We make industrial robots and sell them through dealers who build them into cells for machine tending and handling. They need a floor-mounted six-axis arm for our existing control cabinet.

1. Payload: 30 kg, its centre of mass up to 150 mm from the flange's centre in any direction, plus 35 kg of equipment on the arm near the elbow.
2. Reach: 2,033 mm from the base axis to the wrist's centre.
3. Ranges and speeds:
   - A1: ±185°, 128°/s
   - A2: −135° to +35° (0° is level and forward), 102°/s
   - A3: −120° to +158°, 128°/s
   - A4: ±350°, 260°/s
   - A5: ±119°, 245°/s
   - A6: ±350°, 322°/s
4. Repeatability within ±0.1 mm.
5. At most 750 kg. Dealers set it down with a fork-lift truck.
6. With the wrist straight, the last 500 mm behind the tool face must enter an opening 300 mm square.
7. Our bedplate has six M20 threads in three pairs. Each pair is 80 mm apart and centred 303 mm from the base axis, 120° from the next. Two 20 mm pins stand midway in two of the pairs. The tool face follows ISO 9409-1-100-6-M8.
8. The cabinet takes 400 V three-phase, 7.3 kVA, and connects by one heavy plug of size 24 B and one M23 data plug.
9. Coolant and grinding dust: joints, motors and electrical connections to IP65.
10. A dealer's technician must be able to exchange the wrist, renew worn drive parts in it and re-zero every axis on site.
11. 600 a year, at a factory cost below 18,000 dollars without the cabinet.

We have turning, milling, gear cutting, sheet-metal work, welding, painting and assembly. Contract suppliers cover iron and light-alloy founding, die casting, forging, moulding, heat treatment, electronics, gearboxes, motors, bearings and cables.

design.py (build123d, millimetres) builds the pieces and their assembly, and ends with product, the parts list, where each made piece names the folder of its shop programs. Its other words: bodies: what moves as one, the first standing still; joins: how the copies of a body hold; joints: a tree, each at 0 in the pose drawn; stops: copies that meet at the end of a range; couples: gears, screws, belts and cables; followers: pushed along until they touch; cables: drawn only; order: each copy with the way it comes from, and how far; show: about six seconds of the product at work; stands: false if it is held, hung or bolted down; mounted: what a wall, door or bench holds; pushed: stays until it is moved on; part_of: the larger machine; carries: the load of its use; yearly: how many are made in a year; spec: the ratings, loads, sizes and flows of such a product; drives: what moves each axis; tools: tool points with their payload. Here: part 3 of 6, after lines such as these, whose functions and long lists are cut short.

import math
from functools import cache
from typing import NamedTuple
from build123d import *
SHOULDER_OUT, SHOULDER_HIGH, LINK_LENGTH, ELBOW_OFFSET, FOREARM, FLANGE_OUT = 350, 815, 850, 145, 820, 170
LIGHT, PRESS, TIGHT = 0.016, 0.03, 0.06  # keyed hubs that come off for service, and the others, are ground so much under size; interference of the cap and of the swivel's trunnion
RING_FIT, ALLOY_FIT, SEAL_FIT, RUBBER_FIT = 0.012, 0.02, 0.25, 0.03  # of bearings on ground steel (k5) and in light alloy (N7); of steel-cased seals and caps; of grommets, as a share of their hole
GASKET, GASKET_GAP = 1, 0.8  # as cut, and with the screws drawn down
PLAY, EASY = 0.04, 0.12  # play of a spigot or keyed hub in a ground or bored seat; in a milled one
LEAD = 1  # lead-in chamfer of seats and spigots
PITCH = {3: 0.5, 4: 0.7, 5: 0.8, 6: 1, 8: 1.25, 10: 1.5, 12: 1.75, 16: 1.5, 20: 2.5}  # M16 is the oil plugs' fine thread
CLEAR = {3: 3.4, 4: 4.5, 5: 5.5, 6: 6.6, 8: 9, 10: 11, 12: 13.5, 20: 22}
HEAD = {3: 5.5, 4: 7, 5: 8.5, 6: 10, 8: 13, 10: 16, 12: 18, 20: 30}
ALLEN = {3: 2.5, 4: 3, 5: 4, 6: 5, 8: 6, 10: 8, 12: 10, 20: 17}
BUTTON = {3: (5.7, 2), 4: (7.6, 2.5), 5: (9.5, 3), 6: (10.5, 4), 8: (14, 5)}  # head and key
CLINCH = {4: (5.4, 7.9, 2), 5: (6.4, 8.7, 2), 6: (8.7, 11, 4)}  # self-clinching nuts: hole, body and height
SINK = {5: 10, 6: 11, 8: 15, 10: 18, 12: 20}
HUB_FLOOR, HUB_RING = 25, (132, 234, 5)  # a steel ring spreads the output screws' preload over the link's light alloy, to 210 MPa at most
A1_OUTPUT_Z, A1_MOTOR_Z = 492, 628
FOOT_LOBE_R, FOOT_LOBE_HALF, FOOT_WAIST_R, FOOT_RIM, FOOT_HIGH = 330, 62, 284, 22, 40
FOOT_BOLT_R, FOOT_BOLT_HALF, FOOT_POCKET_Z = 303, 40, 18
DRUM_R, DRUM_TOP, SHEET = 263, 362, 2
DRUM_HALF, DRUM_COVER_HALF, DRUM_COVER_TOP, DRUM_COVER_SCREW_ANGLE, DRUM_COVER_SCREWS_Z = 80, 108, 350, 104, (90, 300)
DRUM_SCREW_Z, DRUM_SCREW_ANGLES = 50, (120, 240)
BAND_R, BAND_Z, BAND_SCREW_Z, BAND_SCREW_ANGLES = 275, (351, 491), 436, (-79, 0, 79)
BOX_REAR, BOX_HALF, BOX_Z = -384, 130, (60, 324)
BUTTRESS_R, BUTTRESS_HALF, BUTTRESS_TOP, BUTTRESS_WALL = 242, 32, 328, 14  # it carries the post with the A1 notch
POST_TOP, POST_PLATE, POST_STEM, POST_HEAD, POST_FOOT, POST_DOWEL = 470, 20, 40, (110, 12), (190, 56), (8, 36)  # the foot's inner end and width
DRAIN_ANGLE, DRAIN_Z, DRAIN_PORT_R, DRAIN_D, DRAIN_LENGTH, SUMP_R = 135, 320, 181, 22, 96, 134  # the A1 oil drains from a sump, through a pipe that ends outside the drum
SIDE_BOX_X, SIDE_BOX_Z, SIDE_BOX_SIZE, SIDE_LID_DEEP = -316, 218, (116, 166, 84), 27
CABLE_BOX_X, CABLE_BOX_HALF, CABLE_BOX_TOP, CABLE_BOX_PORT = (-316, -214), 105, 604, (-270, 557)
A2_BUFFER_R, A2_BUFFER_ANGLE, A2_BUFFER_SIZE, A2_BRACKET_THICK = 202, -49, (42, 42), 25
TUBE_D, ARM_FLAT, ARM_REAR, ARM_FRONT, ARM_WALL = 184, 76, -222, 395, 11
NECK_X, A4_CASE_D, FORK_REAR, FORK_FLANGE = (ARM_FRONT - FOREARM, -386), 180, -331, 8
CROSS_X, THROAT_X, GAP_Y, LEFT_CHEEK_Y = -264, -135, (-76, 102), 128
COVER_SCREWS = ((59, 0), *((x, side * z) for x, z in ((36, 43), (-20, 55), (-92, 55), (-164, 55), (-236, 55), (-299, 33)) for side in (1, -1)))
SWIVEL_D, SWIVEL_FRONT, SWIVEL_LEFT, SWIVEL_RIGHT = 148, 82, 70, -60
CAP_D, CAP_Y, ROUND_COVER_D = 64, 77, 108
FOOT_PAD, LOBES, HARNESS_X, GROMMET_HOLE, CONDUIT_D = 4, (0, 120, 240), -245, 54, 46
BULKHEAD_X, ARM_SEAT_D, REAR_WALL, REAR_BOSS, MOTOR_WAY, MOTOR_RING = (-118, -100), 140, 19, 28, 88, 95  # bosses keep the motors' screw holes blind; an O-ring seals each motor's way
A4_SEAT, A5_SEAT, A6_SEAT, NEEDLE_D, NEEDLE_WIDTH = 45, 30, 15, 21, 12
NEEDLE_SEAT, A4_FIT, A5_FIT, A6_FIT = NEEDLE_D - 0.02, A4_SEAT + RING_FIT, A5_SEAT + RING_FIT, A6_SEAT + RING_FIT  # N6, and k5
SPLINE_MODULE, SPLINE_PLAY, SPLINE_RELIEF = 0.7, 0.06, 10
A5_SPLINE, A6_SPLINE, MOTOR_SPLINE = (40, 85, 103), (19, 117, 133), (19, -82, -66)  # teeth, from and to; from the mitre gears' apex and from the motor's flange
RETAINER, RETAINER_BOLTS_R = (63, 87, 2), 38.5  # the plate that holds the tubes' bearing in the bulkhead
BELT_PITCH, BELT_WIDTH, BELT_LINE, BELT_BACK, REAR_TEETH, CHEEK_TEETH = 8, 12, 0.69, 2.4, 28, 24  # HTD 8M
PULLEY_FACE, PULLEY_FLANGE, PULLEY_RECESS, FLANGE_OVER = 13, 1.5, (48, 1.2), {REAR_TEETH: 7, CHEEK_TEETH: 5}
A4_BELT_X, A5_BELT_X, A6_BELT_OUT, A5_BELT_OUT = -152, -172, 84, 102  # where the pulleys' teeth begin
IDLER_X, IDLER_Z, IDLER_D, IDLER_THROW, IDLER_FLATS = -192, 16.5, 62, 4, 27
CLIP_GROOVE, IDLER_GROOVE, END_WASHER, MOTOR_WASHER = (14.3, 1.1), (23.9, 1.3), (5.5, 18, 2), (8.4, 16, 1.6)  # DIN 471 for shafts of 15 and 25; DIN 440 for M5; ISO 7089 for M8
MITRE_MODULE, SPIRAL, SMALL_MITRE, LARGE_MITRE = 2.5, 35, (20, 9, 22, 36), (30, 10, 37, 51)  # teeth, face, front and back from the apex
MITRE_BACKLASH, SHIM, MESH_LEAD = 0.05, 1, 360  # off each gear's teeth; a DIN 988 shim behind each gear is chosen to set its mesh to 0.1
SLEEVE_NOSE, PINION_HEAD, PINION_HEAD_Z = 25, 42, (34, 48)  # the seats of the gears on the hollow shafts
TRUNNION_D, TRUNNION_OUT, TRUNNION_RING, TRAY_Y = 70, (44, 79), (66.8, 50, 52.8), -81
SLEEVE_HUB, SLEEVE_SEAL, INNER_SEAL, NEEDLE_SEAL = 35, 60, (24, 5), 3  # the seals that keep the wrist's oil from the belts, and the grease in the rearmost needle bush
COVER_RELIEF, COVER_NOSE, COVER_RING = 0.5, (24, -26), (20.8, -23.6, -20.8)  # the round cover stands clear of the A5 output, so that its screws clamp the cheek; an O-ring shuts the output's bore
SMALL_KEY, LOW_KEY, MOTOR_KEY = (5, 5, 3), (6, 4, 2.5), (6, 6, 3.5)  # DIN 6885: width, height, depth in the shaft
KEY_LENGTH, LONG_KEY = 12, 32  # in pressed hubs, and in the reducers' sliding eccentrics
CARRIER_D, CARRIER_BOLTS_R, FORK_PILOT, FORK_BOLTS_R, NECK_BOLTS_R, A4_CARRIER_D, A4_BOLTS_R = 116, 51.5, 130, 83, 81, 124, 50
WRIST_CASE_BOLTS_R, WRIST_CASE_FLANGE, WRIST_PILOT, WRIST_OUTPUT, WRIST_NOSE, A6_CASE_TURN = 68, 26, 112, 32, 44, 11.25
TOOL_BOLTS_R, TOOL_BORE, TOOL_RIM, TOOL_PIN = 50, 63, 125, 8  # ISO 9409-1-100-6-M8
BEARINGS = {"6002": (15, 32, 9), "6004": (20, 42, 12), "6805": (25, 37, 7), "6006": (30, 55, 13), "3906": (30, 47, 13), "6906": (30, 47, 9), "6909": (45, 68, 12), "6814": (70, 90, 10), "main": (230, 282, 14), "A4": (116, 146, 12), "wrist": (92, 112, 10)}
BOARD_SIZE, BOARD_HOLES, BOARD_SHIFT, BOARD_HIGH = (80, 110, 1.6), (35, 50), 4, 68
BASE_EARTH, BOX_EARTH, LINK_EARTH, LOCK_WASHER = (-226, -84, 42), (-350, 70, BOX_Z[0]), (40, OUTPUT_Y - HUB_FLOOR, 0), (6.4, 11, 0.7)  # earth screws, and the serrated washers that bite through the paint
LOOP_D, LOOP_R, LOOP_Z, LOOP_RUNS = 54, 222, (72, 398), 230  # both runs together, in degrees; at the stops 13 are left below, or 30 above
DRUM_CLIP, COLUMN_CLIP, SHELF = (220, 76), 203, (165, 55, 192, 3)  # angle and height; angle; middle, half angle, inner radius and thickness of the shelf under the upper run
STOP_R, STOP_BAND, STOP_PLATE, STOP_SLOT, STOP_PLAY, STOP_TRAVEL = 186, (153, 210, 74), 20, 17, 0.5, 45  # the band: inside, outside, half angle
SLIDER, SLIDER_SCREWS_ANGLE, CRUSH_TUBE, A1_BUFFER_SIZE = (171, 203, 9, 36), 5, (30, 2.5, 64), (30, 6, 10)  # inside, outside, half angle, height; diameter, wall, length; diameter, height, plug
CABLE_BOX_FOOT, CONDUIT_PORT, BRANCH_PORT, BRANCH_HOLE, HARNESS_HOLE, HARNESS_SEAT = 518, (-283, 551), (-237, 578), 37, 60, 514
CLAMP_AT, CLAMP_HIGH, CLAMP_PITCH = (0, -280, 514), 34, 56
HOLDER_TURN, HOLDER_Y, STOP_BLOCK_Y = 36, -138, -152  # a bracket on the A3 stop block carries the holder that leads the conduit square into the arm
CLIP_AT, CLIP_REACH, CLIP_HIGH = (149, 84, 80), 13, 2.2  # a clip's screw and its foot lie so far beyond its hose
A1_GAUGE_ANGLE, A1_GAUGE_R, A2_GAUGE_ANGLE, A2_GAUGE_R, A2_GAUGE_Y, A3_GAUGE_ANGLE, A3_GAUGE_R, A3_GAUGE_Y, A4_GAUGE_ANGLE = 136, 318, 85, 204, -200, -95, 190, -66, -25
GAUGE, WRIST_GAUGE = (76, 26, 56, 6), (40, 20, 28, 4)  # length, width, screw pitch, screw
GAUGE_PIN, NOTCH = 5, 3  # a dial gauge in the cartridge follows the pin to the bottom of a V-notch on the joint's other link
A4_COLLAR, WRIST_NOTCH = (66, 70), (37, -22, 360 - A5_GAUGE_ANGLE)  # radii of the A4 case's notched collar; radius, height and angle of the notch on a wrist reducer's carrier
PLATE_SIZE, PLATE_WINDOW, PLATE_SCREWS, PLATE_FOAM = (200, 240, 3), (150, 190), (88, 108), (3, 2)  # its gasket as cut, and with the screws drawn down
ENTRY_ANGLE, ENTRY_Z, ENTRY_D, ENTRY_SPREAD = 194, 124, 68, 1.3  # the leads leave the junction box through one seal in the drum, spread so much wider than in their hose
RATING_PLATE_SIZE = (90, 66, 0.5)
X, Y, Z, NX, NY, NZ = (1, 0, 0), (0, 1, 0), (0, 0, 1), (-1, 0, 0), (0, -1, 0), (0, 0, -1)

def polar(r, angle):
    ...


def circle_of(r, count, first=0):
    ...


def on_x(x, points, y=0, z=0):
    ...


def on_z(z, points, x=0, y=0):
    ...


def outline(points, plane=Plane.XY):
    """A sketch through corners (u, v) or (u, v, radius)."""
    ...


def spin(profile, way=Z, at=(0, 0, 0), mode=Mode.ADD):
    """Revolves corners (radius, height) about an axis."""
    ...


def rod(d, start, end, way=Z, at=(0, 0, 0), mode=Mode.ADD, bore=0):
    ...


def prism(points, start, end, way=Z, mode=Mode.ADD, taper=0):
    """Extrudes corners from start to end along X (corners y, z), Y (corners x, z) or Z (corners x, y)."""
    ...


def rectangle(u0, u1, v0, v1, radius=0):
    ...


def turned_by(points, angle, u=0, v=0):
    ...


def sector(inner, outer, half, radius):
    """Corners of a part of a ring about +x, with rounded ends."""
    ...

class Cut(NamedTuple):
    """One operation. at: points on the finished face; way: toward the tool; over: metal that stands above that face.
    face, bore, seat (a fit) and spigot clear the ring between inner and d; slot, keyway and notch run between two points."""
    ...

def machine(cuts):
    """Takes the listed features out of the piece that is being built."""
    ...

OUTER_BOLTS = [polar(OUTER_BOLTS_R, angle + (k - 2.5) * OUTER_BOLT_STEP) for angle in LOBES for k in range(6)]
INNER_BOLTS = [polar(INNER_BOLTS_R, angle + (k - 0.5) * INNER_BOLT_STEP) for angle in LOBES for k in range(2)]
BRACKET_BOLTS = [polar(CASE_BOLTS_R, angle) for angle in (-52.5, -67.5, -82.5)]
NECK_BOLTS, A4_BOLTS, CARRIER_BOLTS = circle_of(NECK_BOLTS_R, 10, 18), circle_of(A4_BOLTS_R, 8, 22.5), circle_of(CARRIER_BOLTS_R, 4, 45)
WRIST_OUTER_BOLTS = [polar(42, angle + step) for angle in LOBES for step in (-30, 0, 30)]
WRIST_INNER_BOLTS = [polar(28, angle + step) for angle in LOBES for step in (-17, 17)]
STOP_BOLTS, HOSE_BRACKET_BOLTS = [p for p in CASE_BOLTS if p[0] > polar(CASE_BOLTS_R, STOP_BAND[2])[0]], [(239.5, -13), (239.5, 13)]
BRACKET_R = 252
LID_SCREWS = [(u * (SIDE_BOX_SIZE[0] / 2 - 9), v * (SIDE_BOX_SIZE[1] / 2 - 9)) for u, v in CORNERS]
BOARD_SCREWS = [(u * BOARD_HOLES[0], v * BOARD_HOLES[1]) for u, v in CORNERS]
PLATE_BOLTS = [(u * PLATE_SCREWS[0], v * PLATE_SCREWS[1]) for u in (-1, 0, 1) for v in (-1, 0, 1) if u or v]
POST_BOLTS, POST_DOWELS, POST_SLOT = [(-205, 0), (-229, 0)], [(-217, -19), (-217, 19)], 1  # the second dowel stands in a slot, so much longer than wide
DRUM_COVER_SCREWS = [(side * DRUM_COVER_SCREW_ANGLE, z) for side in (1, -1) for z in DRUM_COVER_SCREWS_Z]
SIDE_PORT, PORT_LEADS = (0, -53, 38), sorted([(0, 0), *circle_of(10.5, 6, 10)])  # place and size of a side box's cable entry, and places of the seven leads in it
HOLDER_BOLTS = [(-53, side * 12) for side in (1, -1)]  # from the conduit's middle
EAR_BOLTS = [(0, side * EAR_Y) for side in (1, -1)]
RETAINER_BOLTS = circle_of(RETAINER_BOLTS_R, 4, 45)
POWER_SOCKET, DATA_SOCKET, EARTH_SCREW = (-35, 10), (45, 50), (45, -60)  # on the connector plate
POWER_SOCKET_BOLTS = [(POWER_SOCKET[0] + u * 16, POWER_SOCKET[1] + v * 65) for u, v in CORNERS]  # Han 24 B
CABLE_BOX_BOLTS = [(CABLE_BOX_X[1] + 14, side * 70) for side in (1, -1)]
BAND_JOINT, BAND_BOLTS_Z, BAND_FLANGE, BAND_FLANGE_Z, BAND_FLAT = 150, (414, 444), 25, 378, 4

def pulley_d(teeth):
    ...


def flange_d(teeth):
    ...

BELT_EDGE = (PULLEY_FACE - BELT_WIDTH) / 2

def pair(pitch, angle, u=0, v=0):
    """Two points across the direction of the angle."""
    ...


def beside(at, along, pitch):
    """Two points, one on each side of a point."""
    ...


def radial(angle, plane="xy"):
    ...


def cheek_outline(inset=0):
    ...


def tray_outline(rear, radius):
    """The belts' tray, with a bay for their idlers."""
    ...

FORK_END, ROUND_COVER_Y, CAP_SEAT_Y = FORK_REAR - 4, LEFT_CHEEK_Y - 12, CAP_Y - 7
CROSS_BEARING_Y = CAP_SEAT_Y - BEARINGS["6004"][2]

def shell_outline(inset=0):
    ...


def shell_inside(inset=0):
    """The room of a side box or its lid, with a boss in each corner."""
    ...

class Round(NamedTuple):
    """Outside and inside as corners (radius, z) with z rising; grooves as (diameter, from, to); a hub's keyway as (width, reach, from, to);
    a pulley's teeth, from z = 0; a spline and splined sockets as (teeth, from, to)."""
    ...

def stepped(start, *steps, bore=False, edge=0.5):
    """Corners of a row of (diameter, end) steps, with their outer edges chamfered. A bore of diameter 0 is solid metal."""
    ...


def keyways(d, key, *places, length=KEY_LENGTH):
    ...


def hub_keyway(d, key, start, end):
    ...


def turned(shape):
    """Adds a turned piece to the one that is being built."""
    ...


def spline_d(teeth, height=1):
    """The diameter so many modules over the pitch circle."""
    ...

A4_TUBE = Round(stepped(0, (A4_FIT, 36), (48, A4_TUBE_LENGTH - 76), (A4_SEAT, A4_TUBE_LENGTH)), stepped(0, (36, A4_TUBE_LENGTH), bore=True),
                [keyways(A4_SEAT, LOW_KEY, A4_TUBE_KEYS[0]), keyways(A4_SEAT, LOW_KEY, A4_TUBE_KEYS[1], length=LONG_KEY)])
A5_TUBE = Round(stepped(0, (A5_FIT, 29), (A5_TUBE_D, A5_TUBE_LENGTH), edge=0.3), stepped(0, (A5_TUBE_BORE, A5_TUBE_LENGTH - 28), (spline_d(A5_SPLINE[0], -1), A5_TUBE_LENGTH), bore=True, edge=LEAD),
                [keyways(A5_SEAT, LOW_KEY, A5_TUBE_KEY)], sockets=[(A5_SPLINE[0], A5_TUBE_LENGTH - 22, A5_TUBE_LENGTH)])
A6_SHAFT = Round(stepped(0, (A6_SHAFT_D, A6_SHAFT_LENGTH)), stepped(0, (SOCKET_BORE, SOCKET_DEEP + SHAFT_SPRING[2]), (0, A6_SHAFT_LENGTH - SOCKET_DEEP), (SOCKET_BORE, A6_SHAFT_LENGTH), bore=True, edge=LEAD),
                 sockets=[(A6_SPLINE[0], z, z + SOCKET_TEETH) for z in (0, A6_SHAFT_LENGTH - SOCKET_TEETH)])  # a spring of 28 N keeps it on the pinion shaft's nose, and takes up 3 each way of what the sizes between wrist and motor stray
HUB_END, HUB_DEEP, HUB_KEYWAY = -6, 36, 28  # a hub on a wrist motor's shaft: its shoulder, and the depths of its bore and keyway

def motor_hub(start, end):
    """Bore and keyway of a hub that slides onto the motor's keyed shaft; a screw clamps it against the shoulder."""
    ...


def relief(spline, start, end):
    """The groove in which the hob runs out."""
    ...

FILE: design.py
COUPLING_NECK = HUB_END - HUB_DEEP - 5
COUPLING = Round(stepped(MOTOR_SPLINE[1], (spline_d(MOTOR_SPLINE[0]), COUPLING_NECK), (40, HUB_END)), grooves=[relief(MOTOR_SPLINE, MOTOR_SPLINE[2], COUPLING_NECK)],
                 spline=MOTOR_SPLINE, **motor_hub(MOTOR_SPLINE[1], HUB_END))
PINION_SEAT, PINION_KEY = SMALL_MITRE[3] + SHIM, sum(SMALL_MITRE[2:]) / 2
PINION_COLLAR, PINION_NOSE = PINION_SEAT + BEARINGS["6002"][2], A6_SPLINE[2] + 6
A6_PINION_SHAFT = Round(stepped(SMALL_MITRE[2], (A6_FIT, PINION_COLLAR), (18, PINION_COLLAR + 3), (A6_SEAT, A6_SPLINE[1] - SPLINE_RELIEF), (spline_d(A6_SPLINE[0]), A6_SPLINE[2]), (11, PINION_NOSE), edge=0.3),
                        cuts=[keyways(A6_SEAT, SMALL_KEY, PINION_KEY)], grooves=[relief(A6_SPLINE, A6_SPLINE[1] - SPLINE_RELIEF, A6_SPLINE[1])], spline=A6_SPLINE)
SHAFT_END, PULLEY_KEY, PULLEY_BACK = A5_BELT_OUT + PULLEY_FACE, A5_BELT_OUT + PULLEY_FACE / 2, A5_BELT_OUT - PULLEY_FLANGE + PULLEY_RECESS[1]
END_THREAD, CLIP_SEAT = Cut("Washer's screw", "tap", NZ, [(0, 0, -SHAFT_END)], 5, 11), (CLIP_GROOVE[0], -PULLEY_BACK, CLIP_GROOVE[1] - PULLEY_BACK)
ECCENTRIC_Z = (-28, 12)  # a wrist reducer's hollow input, from its flange; a collar and a washer clamp it between them
A5_INPUT, A6_INPUT = ([at + z for z in ECCENTRIC_Z] for at in (SWIVEL_LEFT, SWIVEL_FRONT))
CROSS_KEY, A5_INPUT_KEY, A6_INPUT_KEY = (sum(ends) / 2 for ends in (LARGE_MITRE[2:], A5_INPUT, A6_INPUT))
A5_INPUT_THREAD, A6_INPUT_THREAD = (END_THREAD._replace(way=Z, at=[(0, 0, end - 0.5)]) for _, end in (A5_INPUT, A6_INPUT))
CROSS_SHAFT = Round(stepped(-SHAFT_END, (A6_SEAT, LARGE_MITRE[2]), (A5_FIT, LARGE_MITRE[3]), (36, CROSS_BEARING_Y - 3), (25, CROSS_BEARING_Y - SHIM), (BEARINGS["6004"][0] + RING_FIT, CAP_SEAT_Y), edge=0.3),
                    cuts=[END_THREAD, keyways(A6_SEAT, SMALL_KEY, -PULLEY_KEY), keyways(A5_SEAT, LOW_KEY, CROSS_KEY)], grooves=[CLIP_SEAT])
A5_INPUT_SHAFT = Round(stepped(-SHAFT_END, (A6_SEAT, A5_INPUT[0] - 4), (20, A5_INPUT[0]), (A6_SEAT, A5_INPUT[1] - 0.5)),
                       cuts=[END_THREAD, A5_INPUT_THREAD, keyways(A6_SEAT, SMALL_KEY, -PULLEY_KEY), keyways(A6_SEAT, SMALL_KEY, A5_INPUT_KEY, length=LONG_KEY)], grooves=[CLIP_SEAT])
A6_INPUT_SHAFT = Round(stepped(SMALL_MITRE[2], (A6_SEAT, PINION_SEAT), (20, A6_INPUT[0]), (A6_SEAT, A6_INPUT[1] - 0.5)),
                       cuts=[A6_INPUT_THREAD, keyways(A6_SEAT, SMALL_KEY, PINION_KEY), keyways(A6_SEAT, SMALL_KEY, A6_INPUT_KEY, length=LONG_KEY)])
TRUNNION = Round(stepped(TRUNNION_OUT[0], (TRUNNION_D + RING_FIT, TRUNNION_OUT[1]), (76, TRUNNION_OUT[1] + 2)), stepped(TRUNNION_OUT[0], (BEARINGS["6006"][1] - RING_FIT, TRUNNION_OUT[1]), (49, TRUNNION_OUT[1] + 2), bore=True),
                 [Cut("Puller threads", "tap", Z, on_z(TRUNNION_OUT[1] + 2, circle_of(31.5, 3, 60)), 4, 8)], [TRUNNION_RING])
IDLER_LENGTH, IDLER_BEARING, IDLER_SCREW, IDLER_SEAT = A5_BELT_OUT - A6_BELT_OUT, (PULLEY_FACE - BEARINGS["6805"][2]) / 2, 6, BEARINGS["6805"][0] - RING_FIT  # g6
BELT_ECCENTRIC = Round(stepped(0, (IDLER_SEAT, PULLEY_FACE - IDLER_BEARING + 1), (30, IDLER_LENGTH), edge=0.3), grooves=[(IDLER_GROOVE[0], IDLER_BEARING + 1 - IDLER_GROOVE[1], IDLER_BEARING + 1)],
                       cuts=[Cut("Spanner flats", "slot", Z, [(x, side * (IDLER_FLATS / 2 + 5), IDLER_LENGTH) for side in (1, -1) for x in (-10, 10)], 10, 5),
                             Cut("Screw hole", "drill", Z, [(IDLER_THROW, 0, IDLER_LENGTH)], CLEAR[8], IDLER_LENGTH + 1), Cut("Counterbore", "sink", Z, [(IDLER_THROW, 0, IDLER_LENGTH)], SINK[8], IDLER_SCREW)])
CARRIER = Round(stepped(0, (CARRIER_D - EASY, 16), (70, 19)), stepped(0, (42, 6), (BEARINGS["3906"][1] - RING_FIT, 19), bore=True, edge=0.3),
                [Cut("Screw holes", "drill", NZ, on_z(0, CARRIER_BOLTS), CLEAR[5], 17), Cut("Counterbores", "sink", NZ, on_z(0, CARRIER_BOLTS), SINK[5], 5.5)])
NECK_LENGTH, NECK_SEAL = NECK_X[1] - NECK_X[0], 19
NECK_GAUGE_AT = (TUBE_D / 2 - 3, 0, 19)
NECK = Round(stepped(-6, (ARM_SEAT_D - EASY, 0), (TUBE_D, NECK_LENGTH), edge=LEAD), stepped(-6, (84, NECK_SEAL), (62, NECK_SEAL + 8), (52, NECK_LENGTH - 3), (A4_CARRIER_D, NECK_LENGTH), bore=True),
             [Cut("Screw holes", "drill", Z, on_z(NECK_LENGTH, NECK_BOLTS), CLEAR[8], NECK_LENGTH + 1), Cut("Counterbores", "sink", Z, on_z(NECK_LENGTH, NECK_BOLTS), SINK[8], 9),
              Cut("Reducer screws", "tap", Z, on_z(NECK_LENGTH - 3, A4_BOLTS), 8, 20),
              Cut("Groove for the collar", "bore", Z, [(0, 0, NECK_LENGTH)], 2 * A4_COLLAR[1] + 4, NECK_LENGTH - NECK_GAUGE_AT[2] + 5, 2 * A4_COLLAR[0] - 4),
              Cut("Gauge flat", "slot", X, on_x(NECK_GAUGE_AT[0], pair(48, 90, 0, NECK_GAUGE_AT[2])), 22, 0, 0, 4), Cut("Gauge screws", "tap", X, on_x(NECK_GAUGE_AT[0], pair(WRIST_GAUGE[2], 90, 0, NECK_GAUGE_AT[2])), 4, 6),
              Cut("Gauge pin", "ream", X, [NECK_GAUGE_AT], GAUGE_PIN, NECK_GAUGE_AT[0] - A4_COLLAR[1])])
CAP = Round(stepped(CAP_SEAT_Y, (CAP_D + TIGHT, CAP_Y)), stepped(CAP_SEAT_Y, (36, CAP_SEAT_Y + 1.5), (0, CAP_Y), bore=True))
ROUND_COVER = Round(stepped(COVER_NOSE[1], (COVER_NOSE[0] - PLAY, -17), (WRIST_NOSE - PLAY, GAP_Y[1] - ROUND_COVER_Y + COVER_RELIEF), (66 - PLAY, 0), (ROUND_COVER_D, 12)), grooves=[COVER_RING],
                    cuts=[Cut("Outer screws", "drill", Z, on_z(12, WRIST_OUTER_BOLTS), CLEAR[8], 12.5), Cut("Outer counterbores", "sink", Z, on_z(12, WRIST_OUTER_BOLTS), SINK[8], 6),
                          Cut("Inner screws", "drill", Z, on_z(12, WRIST_INNER_BOLTS), CLEAR[6], 27), Cut("Inner counterbores", "sink", Z, on_z(12, WRIST_INNER_BOLTS), SINK[6], 5),
                          Cut("Plug recess", "sink", Z, [(0, 0, 12)], 24, 3), Cut("Grease way", "drill", Z, [(0, 0, 9)], 5, 10 - COVER_NOSE[1]), Cut("Grease plug", "tap", Z, [(0, 0, 9)], 6, 10)])
TOOL_LENGTH = FLANGE_OUT - SWIVEL_FRONT - WRIST_OUTPUT
TOOL_FLANGE = Round(stepped(-3, (WRIST_NOSE - PLAY, 0), (132, 18), (127, 30), (TOOL_RIM - 0.03, TOOL_LENGTH), edge=LEAD), stepped(-3, (0, 30), (58, TOOL_LENGTH - 8), (TOOL_BORE, TOOL_LENGTH), bore=True),
                    [Cut("Screw holes", "drill", Z, on_z(TOOL_LENGTH, WRIST_OUTER_BOLTS), CLEAR[8], TOOL_LENGTH + 1), Cut("Counterbores", "sink", Z, on_z(TOOL_LENGTH, WRIST_OUTER_BOLTS), SINK[8], TOOL_LENGTH - 20),
                     Cut("Tool screws", "tap", Z, on_z(TOOL_LENGTH, circle_of(TOOL_BOLTS_R, 6, 15)), 8, 14), Cut("Tool pin", "ream", Z, on_z(TOOL_LENGTH, [polar(TOOL_BOLTS_R, 45)]), TOOL_PIN, 10)],
                    [(114, 31, 42)])


def pulley(teeth, hub, inside, keyway, cuts=()):
    """The teeth run from z = 0 to the flange; hub: steps that follow it."""
    d = pulley_d(teeth)
    return Round(stepped(0, (d, PULLEY_FACE), (flange_d(teeth), PULLEY_FACE + PULLEY_FLANGE), *hub, edge=0.3), inside, list(cuts), keyway=keyway, teeth=teeth)


def shaft_pulley(teeth, hub, shaft, key, bore, *cuts):
    return pulley(teeth, hub, stepped(0, *bore, bore=True, edge=0.3), hub_keyway(shaft, key, 0, bore[-1][1]), cuts)


def motor_pulley(belt_x):
    end = belt_x + PULLEY_FACE - ARM_REAR + HUB_END
    return pulley(REAR_TEETH, [(40, end)], **motor_hub(0, end))


def puller_threads(r):
    return Cut("Puller threads", "tap", NZ, on_z(0, pair(2 * r, 0)), 4, 8)


A4_HUB, A5_HUB, A6_HUB = BULKHEAD_X[0] - A4_BELT_X, A4_BELT_X - A5_BELT_X, A6_BELT_OUT + PULLEY_FACE - TRUNNION_OUT[1]
RING_SCREWS = circle_of(20, 3, 60)
A4_MOTOR_PULLEY, A5_MOTOR_PULLEY = motor_pulley(A4_BELT_X), motor_pulley(A5_BELT_X)
A4_TUBE_PULLEY = shaft_pulley(REAR_TEETH, [(60, 31), (52, A4_HUB)], A4_SEAT, LOW_KEY, [(BEARINGS["6906"][1] - RING_FIT, BEARINGS["6906"][2]), (A4_SEAT - PRESS, A4_HUB)], puller_threads(28))
A5_TUBE_PULLEY = shaft_pulley(REAR_TEETH, [(35, A5_HUB)], A5_SEAT, LOW_KEY, [(A5_SEAT - PRESS, A5_HUB)])
A5_CHEEK_PULLEY = shaft_pulley(CHEEK_TEETH, [], A6_SEAT, SMALL_KEY, [(A6_SEAT - LIGHT, SHAFT_END - PULLEY_BACK), (PULLEY_RECESS[0], PULLEY_FACE + PULLEY_FLANGE)], puller_threads(18))  # goes on warm, and holds 60 Nm without its key
A6_CHEEK_PULLEY = shaft_pulley(CHEEK_TEETH, [(37, A6_HUB)], A5_SEAT, LOW_KEY, [(A5_SEAT - PRESS, A6_HUB)], Cut("Flange screws", "tap", NZ, on_z(0, RING_SCREWS), 3, 7))
BELT_IDLER = Round(stepped(0, (IDLER_D, PULLEY_FACE)), stepped(0, (BEARINGS["6805"][1] - RING_FIT, PULLEY_FACE - IDLER_BEARING), (34, PULLEY_FACE), bore=True, edge=0.3))


SLEEVE_END, SLEEVE_KEY = A6_BELT_OUT + PULLEY_FACE, A6_BELT_OUT + 2
SLEEVE_TIP, SLEEVE_BEARING = SLEEVE_END + PULLEY_FLANGE + 1, TRUNNION_OUT[1] - BEARINGS["6006"][2]
MITRE_SLEEVE = Round(stepped(SMALL_MITRE[2], (SLEEVE_NOSE + PRESS, SMALL_MITRE[3]), (SLEEVE_HUB, SLEEVE_BEARING - SHIM), (A5_FIT, SLEEVE_TIP), edge=0.3),
                     stepped(SMALL_MITRE[2], (16, SMALL_MITRE[3]), (NEEDLE_SEAT, SLEEVE_TIP - INNER_SEAL[1]), (INNER_SEAL[0], SLEEVE_TIP), bore=True, edge=0.3),
                     [keyways(SLEEVE_NOSE, LOW_KEY, PINION_KEY), keyways(A5_SEAT, LOW_KEY, SLEEVE_KEY)])  # the outer needle bush stands clear of the pulley's grip
PINION_NEEDLE, PINION_SEAL, HEAD_KEY = A5_SPLINE[2] - NEEDLE_SEAL - NEEDLE_WIDTH, PINION_COLLAR + 4 + INNER_SEAL[1], sum(PINION_HEAD_Z) / 2
A5_PINION_SHAFT = Round(stepped(PINION_HEAD_Z[0], (PINION_HEAD - PLAY, PINION_HEAD_Z[1]), (46, LARGE_MITRE[3] - 1), (37, LARGE_MITRE[3]), (A5_FIT, A5_SPLINE[1] - SPLINE_RELIEF), (spline_d(A5_SPLINE[0]), A5_SPLINE[2]), edge=0.3),
                        stepped(PINION_HEAD_Z[0], (BEARINGS["6002"][1] - RING_FIT, PINION_COLLAR), (28, PINION_COLLAR + 1), (INNER_SEAL[0], PINION_SEAL), (17, PINION_NEEDLE), (NEEDLE_SEAT, A5_SPLINE[2]), bore=True, edge=0.3),
                        [keyways(PINION_HEAD, LOW_KEY, HEAD_KEY)], [relief(A5_SPLINE, A5_SPLINE[1] - SPLINE_RELIEF, A5_SPLINE[1])], spline=A5_SPLINE)  # its gear is keyed and bonded, as a press would close the bearing's seat


def lathe_piece(shape):
    with BuildPart() as piece:
        turned(shape)
    return piece.part


def make_a4_tube():
    return lathe_piece(A4_TUBE)


def make_a5_tube():
    return lathe_piece(A5_TUBE)


def make_a6_shaft():
    return lathe_piece(A6_SHAFT)


def make_a6_pinion_shaft():
    return lathe_piece(A6_PINION_SHAFT)


def make_coupling():
    return lathe_piece(COUPLING)


def make_cross_shaft():
    return lathe_piece(CROSS_SHAFT)


def make_a5_input_shaft():
    return lathe_piece(A5_INPUT_SHAFT)


def make_a6_input_shaft():
    return lathe_piece(A6_INPUT_SHAFT)


def make_trunnion():
    return lathe_piece(TRUNNION)


def make_belt_eccentric():
    return lathe_piece(BELT_ECCENTRIC)


def make_pinion_carrier():
    return lathe_piece(CARRIER)


def make_wrist_neck():
    return lathe_piece(NECK)


def make_bearing_cap():
    return lathe_piece(CAP)


def make_round_cover():
    return lathe_piece(ROUND_COVER)


def make_tool_flange():
    return lathe_piece(TOOL_FLANGE)


def make_a4_motor_pulley():
    return lathe_piece(A4_MOTOR_PULLEY)


def make_a5_motor_pulley():
    return lathe_piece(A5_MOTOR_PULLEY)


def make_a4_tube_pulley():
    return lathe_piece(A4_TUBE_PULLEY)


def make_a5_tube_pulley():
    return lathe_piece(A5_TUBE_PULLEY)


def make_a5_cheek_pulley():
    return lathe_piece(A5_CHEEK_PULLEY)


def make_a6_cheek_pulley():
    return lathe_piece(A6_CHEEK_PULLEY)


def make_belt_idler():
    return lathe_piece(BELT_IDLER)


def make_a5_pinion_shaft():
    return lathe_piece(A5_PINION_SHAFT)


def make_mitre_sleeve():
    return lathe_piece(MITRE_SLEEVE)


# ================================================================ milled pieces
BRACKET_OUTLINE = turned_by([(153, 16, 4), (174, 12, 4), (178, -42, 6), (226, -42, 4), (222, -70, 6), (176, -82, 8), (128, -116, 5), (114, -102, 5), (144, -58, 60)], A2_BUFFER_ANGLE)
BRACKET_STUD = turned_by([(A2_BUFFER_R, -A2_BUFFER_SIZE[1])], A2_BUFFER_ANGLE)[0]
BRACKET_CUTS = [Cut("Screw holes", "drill", Z, on_z(A2_BRACKET_THICK, BRACKET_BOLTS), CLEAR[10], A2_BRACKET_THICK + 1),
                Cut("Buffer stud", "tap", radial(A2_BUFFER_ANGLE + 90), [(*BRACKET_STUD, A2_BRACKET_THICK / 2)], 10, 16)]


def make_buffer_bracket():
    with BuildPart() as piece:
        prism(BRACKET_OUTLINE, 0, A2_BRACKET_THICK)
        machine(BRACKET_CUTS)
    return piece.part


STOP_OUTLINE, TONGUE_DEEP = sector(*STOP_BAND, 6), STOP_PLATE + STOP_PLAY
STOP_WINDOW = sector(STOP_R - STOP_SLOT / 2, STOP_R + STOP_SLOT / 2, STOP_TRAVEL + SLIDER[2], 2)
STOP_CUTS = [Cut("Screw holes", "drill", Z, on_z(STOP_PLATE, STOP_BOLTS), CLEAR[10], STOP_PLATE + 1)]
SLIDER_OUTLINE, TONGUE_OUTLINE = sector(*SLIDER[:3], 1), sector(STOP_R - STOP_SLOT / 2 + STOP_PLAY, STOP_R + STOP_SLOT / 2 - STOP_PLAY, SLIDER[2], 3)
SLIDER_SCREWS = [polar(STOP_R, side * SLIDER_SCREWS_ANGLE) for side in (1, -1)]
SLIDER_CUTS = [Cut("Keeper screws", "tap", NZ, on_z(-TONGUE_DEEP, SLIDER_SCREWS), 6, 10)]
POST_HIGH = POST_TOP - BUTTRESS_TOP - POST_PLATE
POST_OUTLINE = [(side * x, z) for side in (1, -1) for x, z in [(POST_STEM / 2, 0), (POST_STEM / 2, POST_HIGH - POST_HEAD[1]), (POST_HEAD[0] / 2, POST_HIGH - POST_HEAD[1]), (POST_HEAD[0] / 2, POST_HIGH)][::side]]
POST_CUTS = [Cut("Mastering notch", "notch", Y, beside((0, POST_HIGH, POST_PLATE / 2), Z, POST_PLATE + 10), NOTCH)]
POST_FOOT_OUTLINE = rectangle(-A1_GAUGE_R - POST_PLATE / 2 - 5, -POST_FOOT[0], -POST_FOOT[1] / 2, POST_FOOT[1] / 2, 4)
POST_FOOT_CUTS = [Cut("Screw holes", "drill", Z, on_z(POST_PLATE, POST_BOLTS), CLEAR[10], POST_PLATE + 1), Cut("Dowel hole", "ream", Z, on_z(POST_PLATE, POST_DOWELS[:1]), POST_DOWEL[0], POST_PLATE + 1),
                  Cut("Dowel slot", "slot", Z, beside((*POST_DOWELS[1], POST_PLATE), Y, POST_SLOT), POST_DOWEL[0], POST_PLATE + 1)]


def make_stop_bracket():
    with BuildPart() as piece:
        prism(STOP_OUTLINE, 0, STOP_PLATE)
        prism(STOP_WINDOW, 0, STOP_PLATE, Z, Mode.SUBTRACT)
        machine(STOP_CUTS)
    return piece.part


def make_stop_slider():
    """Its tongue runs in the bracket's slot, and bears on the slot's end with all its face."""
    with BuildPart() as piece:
        prism(SLIDER_OUTLINE, 0, SLIDER[3])
        prism(TONGUE_OUTLINE, -TONGUE_DEEP, 0)
        machine(SLIDER_CUTS)
    return piece.part


def make_crush_tube():
    d, wall, length = CRUSH_TUBE
    return make_ring(d - 2 * wall, d, length)


def make_gauge_post():
    with BuildPart() as piece:
        prism(POST_OUTLINE, 0, POST_PLATE)
        machine(POST_CUTS)
    return piece.part


def make_gauge_foot():
    with BuildPart() as piece:
        prism(POST_FOOT_OUTLINE, 0, POST_PLATE)
        machine(POST_FOOT_CUTS)
    return piece.part

def gauge_shape(size):
    """Outline, height of the ears and of the middle, the middle's half length, and the holes."""
    length, width, pitch, screw = size
    ear, high = screw + 3, 2 * screw + 6
    return (rectangle(-width / 2, width / 2, -length / 2, length / 2, width / 4), ear, high, pitch / 2 - screw - 1,
            [Cut("Screw holes", "drill", Z, on_z(ear, pair(pitch, 0)), CLEAR[screw], ear + 1), Cut("Cartridge", "tap", Z, [(0, 0, high)], 10, high + 3)])


def gauge_holder(size):
    corners, ear, high, middle, cuts = gauge_shape(size)
    with BuildPart() as piece:
        prism(corners, 0, high)
        for side in (1, -1):
            prism(rectangle(-30, 30, side * middle, side * 60), ear, high, Z, Mode.SUBTRACT)
        machine(cuts)
    return piece.part


def make_gauge_holder():
    return gauge_holder(GAUGE)


def make_wrist_gauge_holder():
    return gauge_holder(WRIST_GAUGE)


# ================================================================ sheet pieces
class Tray(NamedTuple):
    """A floor on z = 0 from x0 to x1 and y0 to y1, with walls folded up. Each wall: its side, the corners (along, height) of its free edge, and its holes (along, height, d)."""
    size: tuple
    walls: list
    holes: list = []
    window: list = []
    thickness: float = SHEET
    radius: float = SHEET


def wall_plane(tray, side):
    """Its x runs along the wall, its y up, and its z out of the tray."""
    x0, x1, y0, y1 = tray.size
    return Plane({X: (x1, 0, 0), NX: (x0, 0, 0), Y: (0, y1, 0), NY: (0, y0, 0)}[side], x_dir=Vector(Z).cross(Vector(side)), z_dir=side)


def floor_size(tray):
    bend, sides = tray.thickness + tray.radius, [wall[0] for wall in tray.walls]
    return [v + step * bend * (side in sides) for v, step, side in zip(tray.size, (1, -1, 1, -1), (NX, X, NY, Y))]


def folded(tray):
    t, bend = tray.thickness, tray.thickness + tray.radius
    with BuildPart() as piece:
        prism(rectangle(*floor_size(tray)), 0, t)
        for side, edge, holes in tray.walls:
            plane, first, last = wall_plane(tray, side), edge[0][0], edge[-1][0]
            with BuildSketch(plane):
                add(outline([(first, bend), *edge, (last, bend)]))
                for u, v, d in holes:
                    with Locations((u, v)):
                        Circle(d / 2, mode=Mode.SUBTRACT)
            extrude(amount=-t)
            with BuildSketch(Plane(plane.from_local_coords((first, bend, -bend)), x_dir=side, z_dir=-plane.x_dir if plane.x_dir.cross(Vector(side)).Z > 0 else plane.x_dir)):
                Circle(bend)
                Circle(tray.radius, mode=Mode.SUBTRACT)
                Rectangle(bend, bend, align=(Align.MIN, Align.MIN), mode=Mode.INTERSECT)
            extrude(amount=last - first, dir=plane.x_dir)
        for x, y, d in tray.holes:
            rod(d, -1, t + 1, Z, (x, y, 0), Mode.SUBTRACT)
        if tray.window:
            prism(tray.window, -1, t + 1, Z, Mode.SUBTRACT)
    return piece.part


def closing(u, high):
    """A wall's end, from its foot up. Above the bend it reaches on to its neighbour, and shuts the corner."""
    end = u + math.copysign(SHEET - 0.2, u)
    return [(u, 2 * SHEET + 0.5), (end, 2 * SHEET + 0.5), (end, high)]


def straight(half, high, *middle):
    return [*closing(-half, high), *middle, *closing(half, high)[::-1]]


def to_drum(y):
    return -BOX_REAR - math.sqrt(DRUM_R ** 2 - y * y)


BOX_MIDDLE, BOX_HALF_HIGH = sum(BOX_Z) / 2, (BOX_Z[1] - BOX_Z[0]) / 2
SIDE_BOX_AT = (SIDE_BOX_Z - BOX_MIDDLE, SIDE_BOX_X - BOX_REAR)
SADDLE_SLOPE = 124 / math.sqrt(DRUM_R ** 2 - 124 ** 2)
SADDLE = straight(BOX_HALF - 4, to_drum(124) + 3.8 * SADDLE_SLOPE, (0, to_drum(124) - 124 * SADDLE_SLOPE, DRUM_R))
JUNCTION_BOX = Tray((-BOX_HALF, BOX_HALF, -BOX_HALF_HIGH, BOX_HALF_HIGH),  # x: the base's left, y: up, z: toward the drum
                    [*((side, straight(BOX_HALF_HIGH - 4, to_drum(BOX_HALF - SHEET)), [(side[0] * (SIDE_BOX_AT[0] + y), SIDE_BOX_AT[1], d) for _, y, d in ((*SIDE_PORT[:2], SIDE_PORT[2] + 1), *((*at, CLINCH[5][0]) for at in EAR_BOLTS))]) for side in (X, NX)),
                     (Y, SADDLE, []), (NY, SADDLE, [(BOX_EARTH[1], BOX_EARTH[0] - BOX_REAR, CLEAR[6])])],
                    [(x, y, CLINCH[5][0]) for x, y in PLATE_BOLTS], rectangle(-PLATE_WINDOW[0] / 2, PLATE_WINDOW[0] / 2, -PLATE_WINDOW[1] / 2, PLATE_WINDOW[1] / 2, 10))
HOOD_DEEP = CABLE_BOX_TOP - CABLE_BOX_FOOT
CABLE_BOX = Tray((CABLE_BOX_X[0], CABLE_BOX_X[1] + 23, -CABLE_BOX_HALF, CABLE_BOX_HALF),  # it hangs upside down, so its +y is the robot's right
                 [(NX, straight(CABLE_BOX_HALF - 4, HOOD_DEEP), []),
                  (Y, [(-CABLE_BOX_X[1] + 1, HOOD_DEEP - 14), (-CABLE_BOX_X[1] + 22, HOOD_DEEP), *closing(-CABLE_BOX_X[0] - 4, HOOD_DEEP)[::-1]], [(-CONDUIT_PORT[0], CABLE_BOX_TOP - CONDUIT_PORT[1], GROMMET_HOLE), (-BRANCH_PORT[0], CABLE_BOX_TOP - BRANCH_PORT[1], BRANCH_HOLE)]),
                  (NY, [*closing(CABLE_BOX_X[0] + 4, HOOD_DEEP), (CABLE_BOX_X[1] - 22, HOOD_DEEP), (CABLE_BOX_X[1] - 1, HOOD_DEEP - 14)], [(CABLE_BOX_PORT[0], CABLE_BOX_TOP - CABLE_BOX_PORT[1], GROMMET_HOLE)])],
                 [(x, y, CLEAR[6]) for x, y in CABLE_BOX_BOLTS])
BAND_BRACKET = Tray((BRACKET_R - 11, BAND_R - SHEET - 0.3, -12, 12), [(X, [(-12, 67, 3), (12, 67, 3)], [(0, A1_OUTPUT_Z - BAND_SCREW_Z, CLINCH[6][0])])], [(BRACKET_R, 0, CLEAR[6])], thickness=3, radius=3)
LOOP_CLIP_R, LOOP_CLIP_Z = LOOP_R + LOOP_D / 2 + CLIP_HIGH, LOOP_Z[1] + LOOP_D / 2 + CLIP_REACH
HOSE_BRACKET = Tray((HOSE_BRACKET_BOLTS[0][0] - 7, LOOP_CLIP_R + 3, -22, 22), [(X, [(-22, 72, 3), (22, 72, 3)], [(0, A1_OUTPUT_Z - LOOP_CLIP_Z, CLEAR[6])])], [(x, y, CLEAR[6]) for x, y in HOSE_BRACKET_BOLTS], thickness=3)
HOLDER_BRACKET = Tray((-62, -CLAMP_HIGH, -20, 20), [(X, [(-20, 31, 3), (20, 31, 3)], [(0, HOLDER_Y - STOP_BLOCK_Y + 3, CLEAR[6])])], [(x, y, CLEAR[5]) for x, y in HOLDER_BOLTS], thickness=3, radius=3)


def make_junction_box():
    return folded(JUNCTION_BOX)


def make_cable_box():
    return folded(CABLE_BOX)


def make_band_bracket():
    return folded(BAND_BRACKET)


def make_hose_bracket():
    return folded(HOSE_BRACKET)


def make_holder_bracket():
    return folded(HOLDER_BRACKET)


class Flat(NamedTuple):
    """Corners, or a diameter; holes as (x, y, d)."""
    shape: object
    thickness: float
    holes: list = []
    window: list = []


def centred(width, high, radius, u=0, v=0):
    return rectangle(u - width / 2, u + width / 2, v - high / 2, v + high / 2, radius)


def flat(plate):
    with BuildPart() as piece:
        prism(plate.shape, 0, plate.thickness) if isinstance(plate.shape, list) else rod(plate.shape, 0, plate.thickness)
        for x, y, d in plate.holes:
            rod(d, -1, plate.thickness + 1, Z, (x, y, 0), Mode.SUBTRACT)
        if plate.window:
            prism(plate.window, -1, plate.thickness + 1, Z, Mode.SUBTRACT)
    return piece.part


CONNECTOR_PLATE = Flat(centred(*PLATE_SIZE[:2], 6), PLATE_SIZE[2], [(*DATA_SOCKET, 16.5), (*EARTH_SCREW, CLEAR[6]), *((x, y, CLEAR[5]) for x, y in PLATE_BOLTS), *((x, y, CLINCH[4][0]) for x, y in POWER_SOCKET_BOLTS)],
                       centred(36, 112, 3, *POWER_SOCKET))
BOX_GASKET = Flat(shell_outline(0.3), GASKET, [(x, y, CLEAR[5]) for x, y in LID_SCREWS], shell_inside())
CHEEK_GASKET = Flat(cheek_outline(0.5), GASKET, [(x, z, CLEAR[6]) for x, z in COVER_SCREWS], tray_outline(CROSS_X - 38, 45))
BELT_WASHER = Flat(flange_d(CHEEK_TEETH), PULLEY_FLANGE, [(0, 0, CLEAR[5])])
PULLEY_RING = Flat(BELT_WASHER.shape, PULLEY_FLANGE, [(0, 0, A5_SEAT + 1), *((x, y, CLEAR[3]) for x, y in RING_SCREWS)])  # the A6 cheek pulley's outer flange
BEARING_RETAINER = Flat(RETAINER[1], RETAINER[2], [*((x, y, CLEAR[4]) for x, y in RETAINER_BOLTS), (0, 0, RETAINER[0])])
RATING_PLATE = Flat(centred(*RATING_PLATE_SIZE[:2], 2), RATING_PLATE_SIZE[2])
PRESSURE_RING = Flat(HUB_RING[1], HUB_RING[2], [*((x, y, CLEAR[10]) for x, y in OUTER_BOLTS), *((x, y, CLEAR[12]) for x, y in INNER_BOLTS), (0, 0, HUB_RING[0])])
LOOP_SHELF = Flat(sector(SHELF[2], DRUM_R - SHEET, SHELF[1], 8), SHELF[3], turned_by([*((x, y, HEAD[10] + 2) for x, y in POST_BOLTS), *((x, y, POST_DOWEL[0] + 3) for x, y in POST_DOWELS)], -SHELF[0]))
STOP_KEEPER = Flat(sector(STOP_R - STOP_SLOT / 2 + STOP_PLAY, STOP_R + 18, SLIDER[2], 3), 3, [(x, y, CLEAR[6]) for x, y in SLIDER_SCREWS])
PLATE_GASKET = Flat(CONNECTOR_PLATE.shape, PLATE_FOAM[0], [(x, y, CLEAR[5]) for x, y in PLATE_BOLTS], JUNCTION_BOX.window)
BOARD = Flat(centred(*BOARD_SIZE[:2], 0), BOARD_SIZE[2], [(x, y, 3.2) for x, y in BOARD_SCREWS])


def make_connector_plate():
    return flat(CONNECTOR_PLATE)


def make_box_gasket():
    return flat(BOX_GASKET)


def make_cheek_gasket():
    return flat(CHEEK_GASKET)


def make_belt_washer():
    return flat(BELT_WASHER)


def make_pulley_ring():
    return flat(PULLEY_RING)


def make_bearing_retainer():
    return flat(BEARING_RETAINER)


def make_pressure_ring():
    return flat(PRESSURE_RING)


def make_stop_keeper():
    return flat(STOP_KEEPER)


def make_plate_gasket():
    return flat(PLATE_GASKET)


def make_loop_shelf():
    return flat(LOOP_SHELF)


def make_rating_plate():
    return flat(RATING_PLATE)


def make_resolver_board():
    return flat(BOARD)


DRUM_WINDOW = (7, BUTTRESS_TOP - 2, BUTTRESS_TOP + POST_PLATE + 2)  # half angle, bottom and top; the gauge post's foot passes through without touching
DRUM_CLIP_Z = DRUM_CLIP[1] + LOOP_D / 2 + CLIP_REACH
DRUM_HOLES = [(DRUM_CLIP[0], DRUM_CLIP_Z, CLEAR[6]), *((angle, DRUM_SCREW_Z, CLEAR[6]) for angle in DRUM_SCREW_ANGLES), *((angle % 360, z, CLINCH[6][0]) for angle, z in DRUM_COVER_SCREWS),
              (ENTRY_ANGLE, ENTRY_Z, ENTRY_D), (DRAIN_ANGLE, DRAIN_Z, DRAIN_D + 3)]
DRUM_COVER_HOLES = [(angle, z, CLEAR[6]) for angle, z in DRUM_COVER_SCREWS]


def rolled(r, middle, half, top, holes):
    """Adds a part of the drum to the piece that is being built; holes: (angle, height, d)."""
    start = middle - half
    revolve(outline(rectangle(r - SHEET, r, FOOT_HIGH, top), Plane((0, 0, 0), x_dir=radial(start), z_dir=radial(start - 90))), Axis.Z, 2 * half)
    for angle, z, d in holes:
        rod(d, r - 10, r + 2, radial(angle), (0, 0, z), Mode.SUBTRACT)


def make_drum():
    half, low, top = DRUM_WINDOW
    with BuildPart() as piece:
        rolled(DRUM_R, 180, DRUM_HALF, DRUM_TOP, DRUM_HOLES)
        prism([(0, 0), polar(400, 180 - half), polar(400, 180 + half)], low, top, Z, Mode.SUBTRACT)
    return piece.part


def make_drum_cover():
    with BuildPart() as piece:
        rolled(DRUM_R + SHEET, 0, DRUM_COVER_HALF, DRUM_COVER_TOP, DRUM_COVER_HOLES)
    return piece.part


BAND_END = math.degrees(math.asin((2 * SHEET + BAND_FLAT) / (BAND_R + SHEET)))  # the roll stops this far short of a joint
BAND_BOLT_R = BAND_R + BAND_FLANGE - 10


def band_shell(half, screws):
    """A rolled shell about +x whose ends turn outward as flanges."""
    t, toe = SHEET, BAND_R + BAND_FLANGE
    out, along = Vector(polar(1, BAND_END)), Vector(polar(1, BAND_END - 90))
    centre = out * (BAND_R + t) + along * BAND_FLAT
    with BuildPart() as piece:
        with BuildSketch(Plane.XY.offset(BAND_Z[0])):
            with BuildLine():
                at = lambda p, side: turned_by([(p[0], -side * p[1])], side * half)[0]
                for r, bend in ((BAND_R - t, 2 * t), (BAND_R, t)):
                    roll, flat, heel = tuple(out * r), tuple(centre - out * bend), (centre.X, centre.Y - bend)
                    ThreePointArc(at(roll, 1), (r, 0), at(roll, -1))
                    for side in (1, -1):
                        Line(at(roll, side), at(flat, side))
                        RadiusArc(at(flat, side), at(heel, side), side * bend)
                        Line(at(heel, side), at((toe, heel[1]), side))
                for side in (1, -1):
                    Line(at((toe, centre.Y - t), side), at((toe, centre.Y - 2 * t), side))
            make_face()
        extrude(amount=BAND_Z[1] - BAND_Z[0], dir=Z)
        for side in (1, -1):
            prism([at(tuple(p), side) for p in (centre - out * 9, centre + out * 40, centre + out * 40 + along * 9, centre - out * 9 + along * 9)], BAND_Z[0] - 1, BAND_FLANGE_Z, Z, Mode.SUBTRACT)
            for z in BAND_BOLTS_Z:
                rod(CLEAR[6], -5, 5, radial(side * half + 90), (*polar(BAND_BOLT_R, side * half), z), Mode.SUBTRACT)
        for angle in screws:
            rod(CLEAR[6], BAND_R - 6, BAND_R + 2, radial(angle), (0, 0, BAND_SCREW_Z), Mode.SUBTRACT)
    return piece.part


def make_band():
    return band_shell(BAND_JOINT, BAND_SCREW_ANGLES)


def make_band_closure():
    return band_shell(180 - BAND_JOINT, [])


# ================================================================ bought parts
def hexagon(across):
    return circle_of(across / math.sqrt(3), 6)


def female(d, start, end, pitch=None):
    return {"male": False, "d": d, "pitch": pitch or PITCH[d], "from": [round(v, 3) for v in start], "to": [round(v, 3) for v in end]}


def male(d, start, end, pitch=None):
    return {**female(d, start, end, pitch), "male": True}


def threads_of(cuts):
    return [female(cut.d, at, Vector(at) - Vector(cut.way) * cut.depth) for cut in cuts if cut.kind == "tap" for at in cut.at]


@cache
def make_screw(standard):
    kind, size = standard.split()
    d, length = (int(v) for v in size[1:].split("x"))
    shank = [(0, -length), (d / 2 - d / 12, -length), (d / 2, d / 12 - length), (d / 2, 0)]
    with BuildPart() as piece:
        if kind == "ISO4762":
            spin([*shank, (HEAD[d] / 2, 0), (HEAD[d] / 2, 0.9 * d), (HEAD[d] / 2 - 0.09 * d, d), (0, d)])
            prism(hexagon(ALLEN[d]), 0.45 * d, d, Z, Mode.SUBTRACT)
        elif kind == "ISO7380":
            r, high = BUTTON[d][0] / 2, 0.55 * d
            spin([*shank, (r, 0), (r, 0.15 * high), (0.9 * r, 0.4 * high), (0.42 * r, high), (0, high)])
            prism(hexagon(BUTTON[d][1]), 0.35 * high, high, Z, Mode.SUBTRACT)
        else:
            spin([*shank, (0, 0)])
            prism(hexagon(d / 2), -0.4 * d, 0, Z, Mode.SUBTRACT)
    return piece.part


def make_floor_bolt():
    """Drawn down to the bedplate."""
    with BuildPart() as piece:
        rod(20, -FOOT_POCKET_Z - 3, 0)
        prism(hexagon(30), 0, 12.5)
        spin([(14.5, 12.5), (20, 9.3), (20, 14), (14.5, 14)], mode=Mode.SUBTRACT)
    return piece.part


def make_dowel():
    d, length = POST_DOWEL
    with BuildPart() as piece:
        spin([(0, 0), (0.4 * d, 0), (d / 2, 0.1 * d), (d / 2, length - 0.1 * d), (0.4 * d, length), (0, length)])
    return piece.part


def make_drain_pipe():
    """Its taper thread goes into the base frame, and an oil plug into its outer end."""
    with BuildPart() as piece:
        spin([(0, -12), (8, -12), (8, 3), (DRAIN_D / 2, 3), (DRAIN_D / 2, DRAIN_LENGTH), (0, DRAIN_LENGTH)])
        prism(hexagon(24), DRAIN_LENGTH - 12, DRAIN_LENGTH)
        spin([(0, -12), (5, -12), (5, DRAIN_LENGTH - 14), (8, DRAIN_LENGTH - 14), (8, DRAIN_LENGTH), (0, DRAIN_LENGTH)], mode=Mode.SUBTRACT)
    return piece.part


def make_ring(bore, d, width):
    with BuildPart() as piece:
        rod(d, 0, width, bore=bore)
    return piece.part


def make_nut(d, across, high):
    with BuildPart() as piece:
        prism(hexagon(across), 0, high)
        rod(d, -1, high + 1, mode=Mode.SUBTRACT)
    return piece.part


def make_clinch_nut(d):
    hole, body, high = CLINCH[d]
    with BuildPart() as piece:
        spin([(d / 2, -0.9), (hole / 2, -0.9), (hole / 2, 0), (body / 2, 0), (body / 2, high), (d / 2, high)])
    return piece.part


def make_circlip(groove, band):
    r, thick = groove[0] / 2, groove[1] - 0.1
    with BuildPart() as piece:
        rod(2 * (r + band), 0, thick)
        prism(rectangle(-4.5, 4.5, 0, r + band + 1.4, 1.5), 0, thick)
        rod(2 * r, 0, thick, mode=Mode.SUBTRACT)
        prism(rectangle(-0.6, 0.6, 0, r + 6), 0, thick, Z, Mode.SUBTRACT)
        for x in (-2.6, 2.6):
            rod(1.7, 0, thick, Z, (x, r + band - 0.6, 0), Mode.SUBTRACT)
    return piece.part


LUG_REACH = 22


def make_earth_lug():
    with BuildPart() as piece:
        prism(rectangle(-6, LUG_REACH - 8, -6, 6, 5), 0, 1)
        rod(6, LUG_REACH - 11, LUG_REACH, X, (0, 0, 3.2))
        rod(6.4, 0, 1, mode=Mode.SUBTRACT)
    return piece.part


def make_o_ring(bore, cord):
    with BuildPart() as piece:
        Torus((bore + cord) / 2, cord / 2)
    return piece.part


def make_inner_ring(size):
    bore, d, width = BEARINGS[size]
    return make_ring(bore, bore + 0.32 * (d - bore) - 0.04, width)


def make_outer_ring(size):
    """With the balls and shields."""
    bore, d, width = BEARINGS[size]
    low, high = (bore + 0.32 * (d - bore)) / 2, (bore + 0.72 * (d - bore)) / 2
    with BuildPart() as piece:
        spin([(low, 0.3), (high, 0.3), (high, 0), (d / 2, 0), (d / 2, width), (high, width), (high, width - 0.3), (low, width - 0.3)])
    return piece.part


LIP = 0.6  # a lip's preload on its shaft


def make_lip_seal(bore, seat, width):
    d = seat + SEAL_FIT
    with BuildPart() as piece:
        spin([(bore / 2 + 1, 0), (d / 2, 0), (d / 2, width), (d / 2 - 1.5, width), (d / 2 - 1.5, 1.5), (bore / 2 + 2.5, 1.5), (bore / 2 + 2, width - 0.5), (bore / 2 - LIP, width - 1.5)])
    return piece.part


def make_needle_seal():
    r, bore = (NEEDLE_D + SEAL_FIT) / 2, A6_SEAT / 2
    with BuildPart() as piece:
        spin([(bore + 0.8, 0), (r, 0), (r, NEEDLE_SEAL), (r - 1, NEEDLE_SEAL), (r - 1, 1), (bore + 1.5, 1), (bore + 0.9, NEEDLE_SEAL), (bore - LIP / 2, NEEDLE_SEAL - 0.6)])
    return piece.part


def make_key(size, length=KEY_LENGTH):
    width, high, _ = size
    with BuildPart() as piece:
        with BuildSketch(Plane.YZ):
            SlotOverall(length, width, rotation=90)
        extrude(amount=high)
    return piece.part


def wrap(wheels):
    """The outline of a band drawn round wheels (x, y, radius), which are listed anticlockwise; one that bears on its back has a negative radius."""
    runs = list(zip(wheels, [*wheels[1:], wheels[0]]))
    leaves = [math.degrees(math.atan2(b[1] - a[1], b[0] - a[0]) - math.acos((a[2] - b[2]) / math.dist(a[:2], b[:2]))) for a, b in runs]
    at = lambda wheel, angle: turned_by([(wheel[2], 0)], angle, *wheel[:2])[0]
    with BuildSketch(Plane.XY.offset(BELT_EDGE)) as sketch:
        with BuildLine():
            for (a, b), meets, angle in zip(runs, [leaves[-1], *leaves], leaves):
                ThreePointArc(at(a, meets), at(a, meets + (angle - meets) % math.copysign(360, a[2]) / 2), at(a, angle))
                Line(at(a, angle), at(b, angle))
        make_face()
    return sketch.sketch


def make_belt(teeth, span, *rollers):
    """Only its back is drawn; the teeth lie in the pulleys' grooves."""
    wheels = [(0, 0, pulley_d(teeth) / 2), (span, 0, pulley_d(teeth) / 2), *rollers]
    with BuildPart() as piece:
        extrude(wrap([(x, y, r + BELT_BACK) for x, y, r in wheels]), BELT_WIDTH, dir=Z)
        extrude(wrap(wheels), BELT_WIDTH, dir=Z, mode=Mode.SUBTRACT)
    return piece.part


def make_cheek_belt():
    return make_belt(CHEEK_TEETH, -CROSS_X, (IDLER_X - IDLER_THROW - CROSS_X, IDLER_Z, -IDLER_D / 2 - BELT_BACK))


def make_buffer(size, stud):
    d, high = size
    with BuildPart() as piece:
        spin([(0, -1.5 * stud), (stud / 2, -1.5 * stud), (stud / 2, 0), (d / 2, 0), (d / 2, high, d / 10), (0, high)])
    return piece.part


def make_plug_buffer():
    (d, high, plug), r = A1_BUFFER_SIZE, squeezed(CRUSH_TUBE[0] - 2 * CRUSH_TUBE[1])
    with BuildPart() as piece:
        spin([(0, -plug), (r - 1, -plug), (r, 1 - plug), (r, 0), (d / 2, 0), (d / 2, high, d / 10), (0, high)])
    return piece.part


def make_oil_plug():
    with BuildPart() as piece:
        rod(16, -11, -1)
        prism(hexagon(8), -6, 0, Z, Mode.SUBTRACT)
    return piece.part


def make_end_cap(seat, slot=0):
    """A steel cup in 1 mm of rubber; the cup is not drawn apart."""
    d = seat + SEAL_FIT
    with BuildPart() as piece:
        spin([(0, 0), (d / 2 - 0.8, 0), (d / 2, -0.8), (d / 2, -7), (d / 2 - 2.5, -7), (d / 2 - 2.5, -2), (0, -2)])
        if slot:
            prism(centred(slot, 2, 0), -1, 0, Z, Mode.SUBTRACT)
    return piece.part


def make_gauge_cartridge(high, reach):
    """Its sprung pin is drawn at rest, and can be pushed 6 further."""
    r = (GAUGE_PIN - PLAY) / 2
    with BuildPart() as piece:
        spin([(0, -reach), (r, 4 - reach), (r, -12), (5, -12), (5, 0), (6, 0), (6, high / 2), (7.5, high / 2), (7.5, high, 2), (0, high)])
        prism(hexagon(13), 0, 3)
    return piece.part


def squeezed(hole):
    """The free radius of a grommet for that hole."""
    return hole * (1 + RUBBER_FIT) / 2


def make_grommet():
    r = squeezed(GROMMET_HOLE)
    with BuildPart() as piece:
        spin([(CONDUIT_D / 2, -20), (r - 1.5, -20), (r, -18), (r, 0), (32, 0), (32, 12, 3), (CONDUIT_D / 2 + 2, 12), (CONDUIT_D / 2, 8)])
    return piece.part
